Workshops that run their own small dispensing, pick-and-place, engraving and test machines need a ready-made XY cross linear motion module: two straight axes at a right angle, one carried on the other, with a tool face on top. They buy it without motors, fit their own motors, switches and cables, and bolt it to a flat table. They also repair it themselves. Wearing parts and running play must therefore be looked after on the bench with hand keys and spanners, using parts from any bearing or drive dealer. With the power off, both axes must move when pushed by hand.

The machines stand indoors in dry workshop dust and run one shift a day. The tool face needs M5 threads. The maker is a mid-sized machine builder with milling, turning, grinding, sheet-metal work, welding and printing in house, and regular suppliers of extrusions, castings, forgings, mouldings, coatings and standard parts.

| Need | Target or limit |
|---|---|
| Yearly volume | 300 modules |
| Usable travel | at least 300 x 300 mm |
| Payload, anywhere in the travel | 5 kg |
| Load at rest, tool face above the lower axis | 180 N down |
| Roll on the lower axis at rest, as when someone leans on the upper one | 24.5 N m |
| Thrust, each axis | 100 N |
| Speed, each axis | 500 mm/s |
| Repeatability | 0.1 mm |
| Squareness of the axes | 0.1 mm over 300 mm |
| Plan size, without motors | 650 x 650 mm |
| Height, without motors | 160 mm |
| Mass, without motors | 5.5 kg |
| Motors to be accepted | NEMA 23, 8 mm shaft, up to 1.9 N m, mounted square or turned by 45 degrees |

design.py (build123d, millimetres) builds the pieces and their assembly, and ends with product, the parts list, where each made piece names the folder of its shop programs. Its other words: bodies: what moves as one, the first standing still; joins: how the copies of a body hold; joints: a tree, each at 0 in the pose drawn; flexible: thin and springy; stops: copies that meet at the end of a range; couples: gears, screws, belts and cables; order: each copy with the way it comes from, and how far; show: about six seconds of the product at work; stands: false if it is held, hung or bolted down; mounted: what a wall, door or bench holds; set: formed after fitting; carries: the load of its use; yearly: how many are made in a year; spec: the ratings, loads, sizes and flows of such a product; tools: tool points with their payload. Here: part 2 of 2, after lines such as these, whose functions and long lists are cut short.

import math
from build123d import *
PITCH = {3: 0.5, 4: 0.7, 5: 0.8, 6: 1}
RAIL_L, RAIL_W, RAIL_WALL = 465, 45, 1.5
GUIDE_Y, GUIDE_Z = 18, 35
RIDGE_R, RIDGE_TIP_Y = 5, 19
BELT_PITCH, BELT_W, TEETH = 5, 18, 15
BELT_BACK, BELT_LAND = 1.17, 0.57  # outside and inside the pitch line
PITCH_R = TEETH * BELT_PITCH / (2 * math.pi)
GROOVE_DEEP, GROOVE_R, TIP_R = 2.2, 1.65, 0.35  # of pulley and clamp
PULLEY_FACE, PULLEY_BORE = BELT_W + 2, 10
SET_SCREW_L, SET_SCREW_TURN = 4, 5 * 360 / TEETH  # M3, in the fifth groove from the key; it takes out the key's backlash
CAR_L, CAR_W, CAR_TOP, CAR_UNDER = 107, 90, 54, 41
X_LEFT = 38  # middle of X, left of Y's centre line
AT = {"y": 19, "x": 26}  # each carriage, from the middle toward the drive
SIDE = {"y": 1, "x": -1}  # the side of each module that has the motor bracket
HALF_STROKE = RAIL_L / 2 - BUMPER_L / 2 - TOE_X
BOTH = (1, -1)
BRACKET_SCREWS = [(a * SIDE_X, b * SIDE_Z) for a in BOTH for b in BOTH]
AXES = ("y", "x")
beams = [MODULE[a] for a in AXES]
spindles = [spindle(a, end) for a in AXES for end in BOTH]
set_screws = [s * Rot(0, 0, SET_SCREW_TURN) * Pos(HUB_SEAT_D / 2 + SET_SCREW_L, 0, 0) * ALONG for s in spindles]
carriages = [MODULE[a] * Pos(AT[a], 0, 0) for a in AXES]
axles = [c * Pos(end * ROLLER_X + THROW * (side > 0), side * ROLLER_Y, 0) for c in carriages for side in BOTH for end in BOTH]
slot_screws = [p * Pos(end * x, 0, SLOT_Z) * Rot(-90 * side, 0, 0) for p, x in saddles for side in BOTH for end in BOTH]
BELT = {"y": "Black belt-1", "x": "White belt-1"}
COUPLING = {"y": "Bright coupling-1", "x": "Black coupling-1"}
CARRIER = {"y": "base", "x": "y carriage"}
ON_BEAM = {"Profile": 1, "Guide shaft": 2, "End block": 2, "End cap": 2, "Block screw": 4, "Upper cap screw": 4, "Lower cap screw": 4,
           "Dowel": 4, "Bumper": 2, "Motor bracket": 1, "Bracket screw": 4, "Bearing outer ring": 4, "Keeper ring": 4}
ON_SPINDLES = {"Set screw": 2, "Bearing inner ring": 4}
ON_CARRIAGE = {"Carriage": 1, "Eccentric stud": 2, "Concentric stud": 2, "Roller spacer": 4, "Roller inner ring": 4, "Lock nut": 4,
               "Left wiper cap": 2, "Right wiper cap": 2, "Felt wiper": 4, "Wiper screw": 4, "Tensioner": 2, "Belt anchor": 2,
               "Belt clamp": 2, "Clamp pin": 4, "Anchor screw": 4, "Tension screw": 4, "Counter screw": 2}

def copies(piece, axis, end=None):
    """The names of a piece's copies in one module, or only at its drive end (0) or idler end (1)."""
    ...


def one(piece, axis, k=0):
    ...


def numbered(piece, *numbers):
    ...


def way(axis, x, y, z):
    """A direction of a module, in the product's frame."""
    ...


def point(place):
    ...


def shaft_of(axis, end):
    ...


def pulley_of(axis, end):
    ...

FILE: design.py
def module_bodies(a):
    return {f"{a} carriage": [c for piece in ON_CARRIAGE for c in copies(piece, a)],
            f"{a} input": [shaft_of(a, 0), pulley_of(a, 0), one("Key", a), COUPLING[a], *(c for piece in ON_SPINDLES for c in copies(piece, a, 0))],
            f"{a} idler": [shaft_of(a, 1), pulley_of(a, 1), *(c for piece in ON_SPINDLES for c in copies(piece, a, 1))],
            **{f"{a} roller {k + 1}": [c] for k, c in enumerate(copies("Roller", a))}}


def module_joints(a):
    i = AXES.index(a)
    return [{"name": a, "type": "slide", "on": CARRIER[a], "moves": f"{a} carriage", "at": point(carriages[i] * Pos(0, 0, GUIDE_Z)),
             "axis": way(a, 1, 0, 0), "range": [-HALF_STROKE - AT[a], HALF_STROKE - AT[a]]},
            *[{"name": f"{a} {name}", "type": "hinge", "on": CARRIER[a], "moves": f"{a} {name}", "at": point(spindles[2 * i + end]), "axis": way(a, 0, 1, 0)}
              for end, name in enumerate(("input", "idler"))],
            *[{"name": f"{a} roller {k + 1}", "type": "hinge", "on": f"{a} carriage", "moves": f"{a} roller {k + 1}",
               "at": point(axles[4 * i + k] * Pos(0, 0, GUIDE_Z)), "axis": [0, 0, 1]} for k in range(4)]]


def module_couples(a):
    return [{"follows": a, "drive": f"{a} input", "ratio": TEETH * BELT_PITCH / 360, "between": [one("Belt clamp", a), one("Pulley", a)], "belt": BELT[a]},
            {"follows": f"{a} idler", "drive": f"{a} input", "between": [one("Idler pulley", a), one("Pulley", a)], "belt": BELT[a]},
            *[{"follows": f"{a} roller {k + 1}", "drive": a, "between": [c, one("Guide shaft", a, k // 2)], "friction": True} for k, c in enumerate(copies("Roller", a))]]


def module_joins(a):
    caps = [one(f"{hand} wiper cap", a, end) for end in (0, 1) for hand in ("Left", "Right")]
    return [*[[c, one("Profile", a), "crimp"] for c in copies("Guide shaft", a)],

            *[[c, one("End block", a, end), "press"] for end in (0, 1) for c in copies("Dowel", a, end) + copies("Bumper", a, end)],
            *[[c, one(piece, a, end), "press"] for end in (0, 1) for c in copies("Clamp pin", a, end) for piece in ("Tensioner", "Belt clamp")],
            *[[felt, cap, "press"] for felt, cap in zip(copies("Felt wiper", a), caps)],
            [COUPLING[a], shaft_of(a, 0), "clamp"]]


def module_order(a):
    def put(names, x=0, y=0, z=0, travel=40):
        return {"put": names, "from": way(a, x, y, z), "travel": travel}

    eccentric_nuts, concentric_nuts = copies("Lock nut", a)[:2], copies("Lock nut", a)[2:]
    carriage_steps = [{"put": copies("Carriage", a)},
                      put(copies("Eccentric stud", a) + copies("Concentric stud", a), z=1),
                      put(copies("Roller spacer", a), z=-1),
                      *[put(list(rings), z=-1) for rings in zip(copies("Roller inner ring", a), copies("Roller", a))],
                      put(concentric_nuts, z=-1)]
    groups, tensioners, ends, caps, anchors = [], [], [], [], []
    for end, out in enumerate(BOTH):
        name = f"{a} {('drive', 'idler')[end]}"
        for k, hand in enumerate(("Left", "Right")):
            wiper = f"{name} end {hand.lower()} wiper"
            groups.append({"group": wiper, "steps": [{"put": copies(f"{hand} wiper cap", a, end)}, put([copies("Felt wiper", a, end)[k]], y=-out * BOTH[k], travel=15)]})
            carriage_steps.append(put(["@" + wiper], x=out))
        carriage_steps.append(put(copies("Wiper screw", a, end), x=out))

        n = 2 * AXES.index(a) + end
        key_way, screw_way = spindles[n].x_axis.direction, set_screws[n].z_axis.direction
        key = [] if end else [{"put": copies("Key", a), "from": list(key_way), "travel": 10}]
        sides = (SIDE[a], -SIDE[a])
        groups.append({"group": f"{name} spindle", "steps": [
            {"put": [shaft_of(a, end)]}, *key, put([pulley_of(a, end)], y=SIDE[a], travel=60), {"put": copies("Set screw", a, end), "from": list(screw_way), "travel": 10},
            *[put(rings, y=side) for *rings, side in zip(copies("Bearing inner ring", a, end), copies("Bearing outer ring", a, end), sides)],
            *[put([keeper], y=side) for keeper, side in zip(copies("Keeper ring", a, end), sides)]]})
        groups.append({"group": f"{name} block", "steps": [{"put": copies("End block", a, end)}, put(copies("Dowel", a, end), x=out)]})
        groups.append({"group": f"{name} end tensioner", "steps": [
            {"put": copies("Tensioner", a, end)}, put(copies("Belt clamp", a, end), z=-1), put(copies("Clamp pin", a, end), y=1), put(copies("Counter screw", a, end), x=out)]})

        along_the_track = [way(a, 50 * out, 0, 0), [0, 0, 40]]
        tensioners += [{"put": [f"@{name} end tensioner"], "path": along_the_track}, put(copies("Tension screw", a, end), x=out)]
        ends += [put([f"@{name} block"], x=out), put(copies("Block screw", a, end), x=out, travel=50), put([f"@{name} spindle"], x=out)]
        caps += [put(copies("End cap", a, end), x=out), put(copies("Upper cap screw", a, end) + copies("Lower cap screw", a, end), x=out, travel=70),
                 {"put": copies("Bumper", a, end), "path": [way(a, -15 * out, 0, 0), [0, 0, 30]]}]
        anchors += [{"put": copies("Belt anchor", a, end), "path": along_the_track}, put(copies("Anchor screw", a, end), x=out)]

    steps = [{"put": copies("Profile", a)}, put(copies("Guide shaft", a), x=1, travel=RAIL_L + 20), put([f"@{a} carriage"], x=1, travel=RAIL_L),
             put(eccentric_nuts, z=-1),  # a hexagon key from above turns each stud until its roller bears, and holds it while the nut is tightened
             *tensioners, *ends, {"put": [BELT[a]], "in_place": "threaded"},  # each end is fed in over its open clamp, and drops into the teeth
             *caps, *anchors,  # with the anchors in, the belt is tensioned and the counter screws are tightened
             put(copies("Motor bracket", a), y=SIDE[a]),
             *[{"put": [c], "path": [way(a, 0, 18 * SIDE[a], 0), way(a, 2 * x, 0, 0)]} for c, (x, _) in zip(copies("Bracket screw", a), BRACKET_SCREWS)],
             put([COUPLING[a]], y=SIDE[a], travel=50)]
    return [*groups, {"group": f"{a} carriage", "steps": carriage_steps}, {"group": f"{a} module", "steps": steps + slot_steps(a, "Slot nut")}]


def slot_steps(a, piece):
    """Hammer nuts, or their screws, go in from the two sides of a profile."""
    first = {"y": (1, 5), "x": (9,)}[a]
    sides = [(side, [n + 2 * k + j for n in first for j in (0, 1)]) for k, side in enumerate(BOTH)]
    if piece == "Slot screw":
        return [{"put": numbered(piece, *ns), "from": way(a, 0, side, 0), "travel": 20} for side, ns in sides]
    return [{"put": numbered(piece, n), "from": way(a, 0, side, 0), "travel": 20, "turn": {"at": point(slot_screws[n - 1]), "axis": way(a, 0, side, 0), "angle": 90}}
            for side, ns in sides for n in ns]


def made(folder, material, finish):
    return {"folder": folder, "material": material, "finish": finish}


BLACK = "#26272b anodised aluminium"
BRIGHT = {"finish": "stainless steel"}
ROLLER = {"bought": "U-groove track roller bearing SG66, 6 x 22 x 10, for 6 mm shaft, double row, sealed", "material": "bearing steel 100Cr6", "finish": "bright steel"}
OPEN_BELT = {"bought": "timing belt round-tooth 5 mm (HTD 5M), polyurethane with steel cords, slit to 18 wide, open, 1080 long", "material": "TPU", "grams": 77, "flexible": True}
PULLEY = "timing pulley HTD 5M, 15 teeth, 20 between two flanges, no hub, bore 10, tapped M3"
PULLEY_BODY = {"material": "aluminium 6061", "finish": "aluminium", "grams": 17,
               "threads": [{"male": False, "d": 3, "pitch": PITCH[3], "from": point(Rot(0, 0, SET_SCREW_TURN) * Pos(PULLEY_BORE / 2, 0, 0)),
                            "to": point(Rot(0, 0, SET_SCREW_TURN) * Pos(PITCH_R - BELT_LAND - GROOVE_DEEP, 0, 0))}]}
SLIT_COUPLING = {"bought": "flexible slit clamp coupling 25 x 30, bores 8 and 8, 4 N m", "material": "aluminium 7075", "grams": 32}

# The eccentric studs are locked by their nuts and the tensioners by their counter screws, so both move as one with the carriage.
bodies = {"base": [], **module_bodies("y"), **module_bodies("x")}
bodies["y carriage"] += [*(c for piece in ON_BEAM for c in copies(piece, "x")), BELT["x"], "Crossing plate-1", *numbered("Crossing screw", 1, 2, 3, 4),
                         *numbered("Slot nut", 9, 10, 11, 12), *numbered("Slot screw", 9, 10, 11, 12)]

product = {
    "name": "XY cross linear motion module",
    "yearly": 300,
    "pieces": {
        "Profile": {**made("profile", "aluminium 6063-T6", "anodised aluminium"), "set": True},
        "End block": made("end_block", "aluminium 6061-T6", BLACK),
        "End cap": made("end_cap", "aluminium 6061-T6", BLACK),
        "Bumper": made("bumper", "TPU", "#c3d0a6 translucent plastic"),
        "Motor bracket": made("motor_bracket", "aluminium A356", "#26272b paint"),
        "Drive shaft": made("drive_shaft", "stainless steel 303", "stainless steel"),
        "Idler shaft": made("idler_shaft", "stainless steel 303", "stainless steel"),
        "Carriage": made("carriage", "aluminium 6063-T6", BLACK),
        "Eccentric stud": made("eccentric_stud", "alloy steel 42CrMo4", "zinc steel"),
        "Concentric stud": made("concentric_stud", "alloy steel 42CrMo4", "zinc steel"),
        "Roller spacer": made("roller_spacer", "stainless steel 303", "stainless steel"),
        "Left wiper cap": made("left_wiper_cap", "PA6-GF30", "#26272b plastic"),
        "Right wiper cap": made("right_wiper_cap", "PA6-GF30", "#26272b plastic"),
        "Felt wiper": made("felt_wiper", "felt", "grey felt"),
        "Tensioner": made("tensioner", "aluminium 6061-T6", BLACK),
        "Belt anchor": made("belt_anchor", "aluminium 6061-T6", BLACK),
        "Belt clamp": made("belt_clamp", "aluminium 6063-T6", "aluminium"),
        "Foot": made("foot", "aluminium 6063-T6", BLACK),
        "Crossing plate": made("crossing_plate", "aluminium 6061-T6", BLACK),
        "Guide shaft": {"bought": "linear shaft 6 h6 x 473, hardened to 60 HRC, ground and hard chromed, ends chamfered", "material": "hardened shaft steel", "finish": "chrome", "grams": 105},
        "Pulley": {"bought": PULLEY + ", keyway 3", **PULLEY_BODY},
        "Idler pulley": {"bought": PULLEY, **PULLEY_BODY},
        "Black belt": {**OPEN_BELT, "finish": "black rubber"},
        "White belt": {**OPEN_BELT, "finish": "#e4ebf0 plastic"},
        "Key": {"bought": "parallel key DIN6885 A 3 x 3 x 16, steel C45", "material": "steel C45", "finish": "bright steel", "grams": 1.08},
        "Bearing inner ring": {"bought": "BEARING 608"},  # the sealed kind with clearance C3, 608-2RS/C3
        "Bearing outer ring": {"bought": "BEARING 608"},
        "Keeper ring": {"bought": "shim ring DIN 988 18 x 25 x 1, steel", "material": "mild steel", "finish": "bright steel", "grams": 1.86},
        "Dowel": {"bought": "ISO2338 4x10"},
        "Clamp pin": {"bought": "slotted spring pin ISO 8752 2.5 x 22, heavy duty, 4.38 kN", "material": "spring steel", "finish": "oiled spring steel", "grams": 0.5, "flexible": True},
        "Roller inner ring": {**ROLLER, "grams": 4},
        "Roller": {**ROLLER, "grams": 15},
        "Bright coupling": {**SLIT_COUPLING, "finish": "aluminium"},
        "Black coupling": {**SLIT_COUPLING, "finish": BLACK},
        "Slot nut": {"bought": "hammer nut for profile 20, slot 6, M5, steel", "material": "mild steel", "finish": "zinc steel", "grams": 1.0,
                     "threads": [{"male": False, "d": 5, "pitch": PITCH[5], "from": [0, 0, 1.3], "to": [0, 0, -3.1]}]},
        "Block screw": {"bought": "ISO4762 M4x20", **BRIGHT},
        "Upper cap screw": {"bought": "ISO4762 M3x20", **BRIGHT},
        "Lower cap screw": {"bought": "ISO4762 M4x55", **BRIGHT},
        "Bracket screw": {"bought": "ISO4762 M4x14", **BRIGHT},
        "Tension screw": {"bought": "ISO4762 M4x25", **BRIGHT},
        "Counter screw": {"bought": "ISO4026 M5x10", "finish": "blackened steel"},  # 0.8 N m
        "Anchor screw": {"bought": "ISO4762 M3x10", **BRIGHT},
        "Crossing screw": {"bought": "ISO4762 M5x12", **BRIGHT},
        "Slot screw": {"bought": "ISO7380 M5x10", **BRIGHT},
        "Lock nut": {"bought": "ISO7040 M6", "finish": "zinc steel"},  # 8 N m
        # The next two are fitted with medium threadlocker.
        "Wiper screw": {"bought": "ISO10642 M3x10", "finish": "blackened steel"},
        "Set screw": {"bought": "ISO4026 M3x4"},
    },
    "bodies": bodies,
    "joins": [j for a in AXES for j in module_joins(a)],
    "joints": [j for a in AXES for j in module_joints(a)],
    "couples": [c for a in AXES for c in module_couples(a)],
    "stops": [{"joint": a, "at": out * HALF_STROKE - AT[a], "between": [one("Belt anchor", a, end), one("Bumper", a, end)]} for a in AXES for end, out in enumerate(BOTH)],
    # Sold bare: the user adds motors, switches, drivers and cables, so there are no drives and no supply rails.
    "tools": [{"on": "Carriage-2", "at": point(carriages[1] * Pos(0, 0, CAR_TOP)), "payload_kg": 5}],
    "carries": [{"on": ["Carriage-2"], "newtons": 180}],  # one module's rating, with X's carriage over Y; 5 kg anywhere else
    "order": [*module_order("y"), *module_order("x"),
              {"put": ["@y module"]},
              {"put": ["Foot-1", "Foot-2"], "from": [0, 0, -1], "travel": 30}, *slot_steps("y", "Slot screw"),
              {"put": ["Crossing plate-1"], "from": [0, 0, 1], "travel": 30},
              {"put": numbered("Crossing screw", 1, 2, 3, 4), "from": [0, 0, 1], "travel": 40},
              {"put": ["@x module"], "from": [0, 0, 1], "travel": 60}, *slot_steps("x", "Slot screw")],
    "show": [{"move": {"x input": -840, "y input": -800}, "seconds": 1.2}, {"move": {"x input": 590}, "seconds": 1.3},
             {"move": {"y input": 620}, "seconds": 1.3}, {"move": {"x input": -840}, "seconds": 1.3},
             {"move": {"x input": 0, "y input": 0}, "seconds": 1.1}],
    "stands": False,
    "mounted": ["Foot-1", "Foot-2"],
    "spec": {"grams": 4600,
             "work": [{"drive": f"{a} input", "by": "motor", "out": a, "travel": TEETH * BELT_PITCH, "newtons": 100, "rated": 1900} for a in AXES],  # one turn of the user's NEMA 23
             "loads": [{"on": "Carriage-2", "newtons": 180, "way": [0, 0, -1], "at": point(carriages[1] * Pos(0, 0, CAR_TOP))},
                       {"on": "Profile-2", "newtons": 100, "way": [0, 0, -1], "at": point(beams[1] * Pos(X_LEFT - 245, GUIDE_Y, GUIDE_Z + RIDGE_R))},  # 24.5 N m of roll on Y
                       *[{"joint": f"{a} input", "newton_metres": 1.9} for a in AXES]],
             "mates": [["Motor bracket-1", "NEMA 23"], ["Motor bracket-2", "NEMA 23"]]},
}
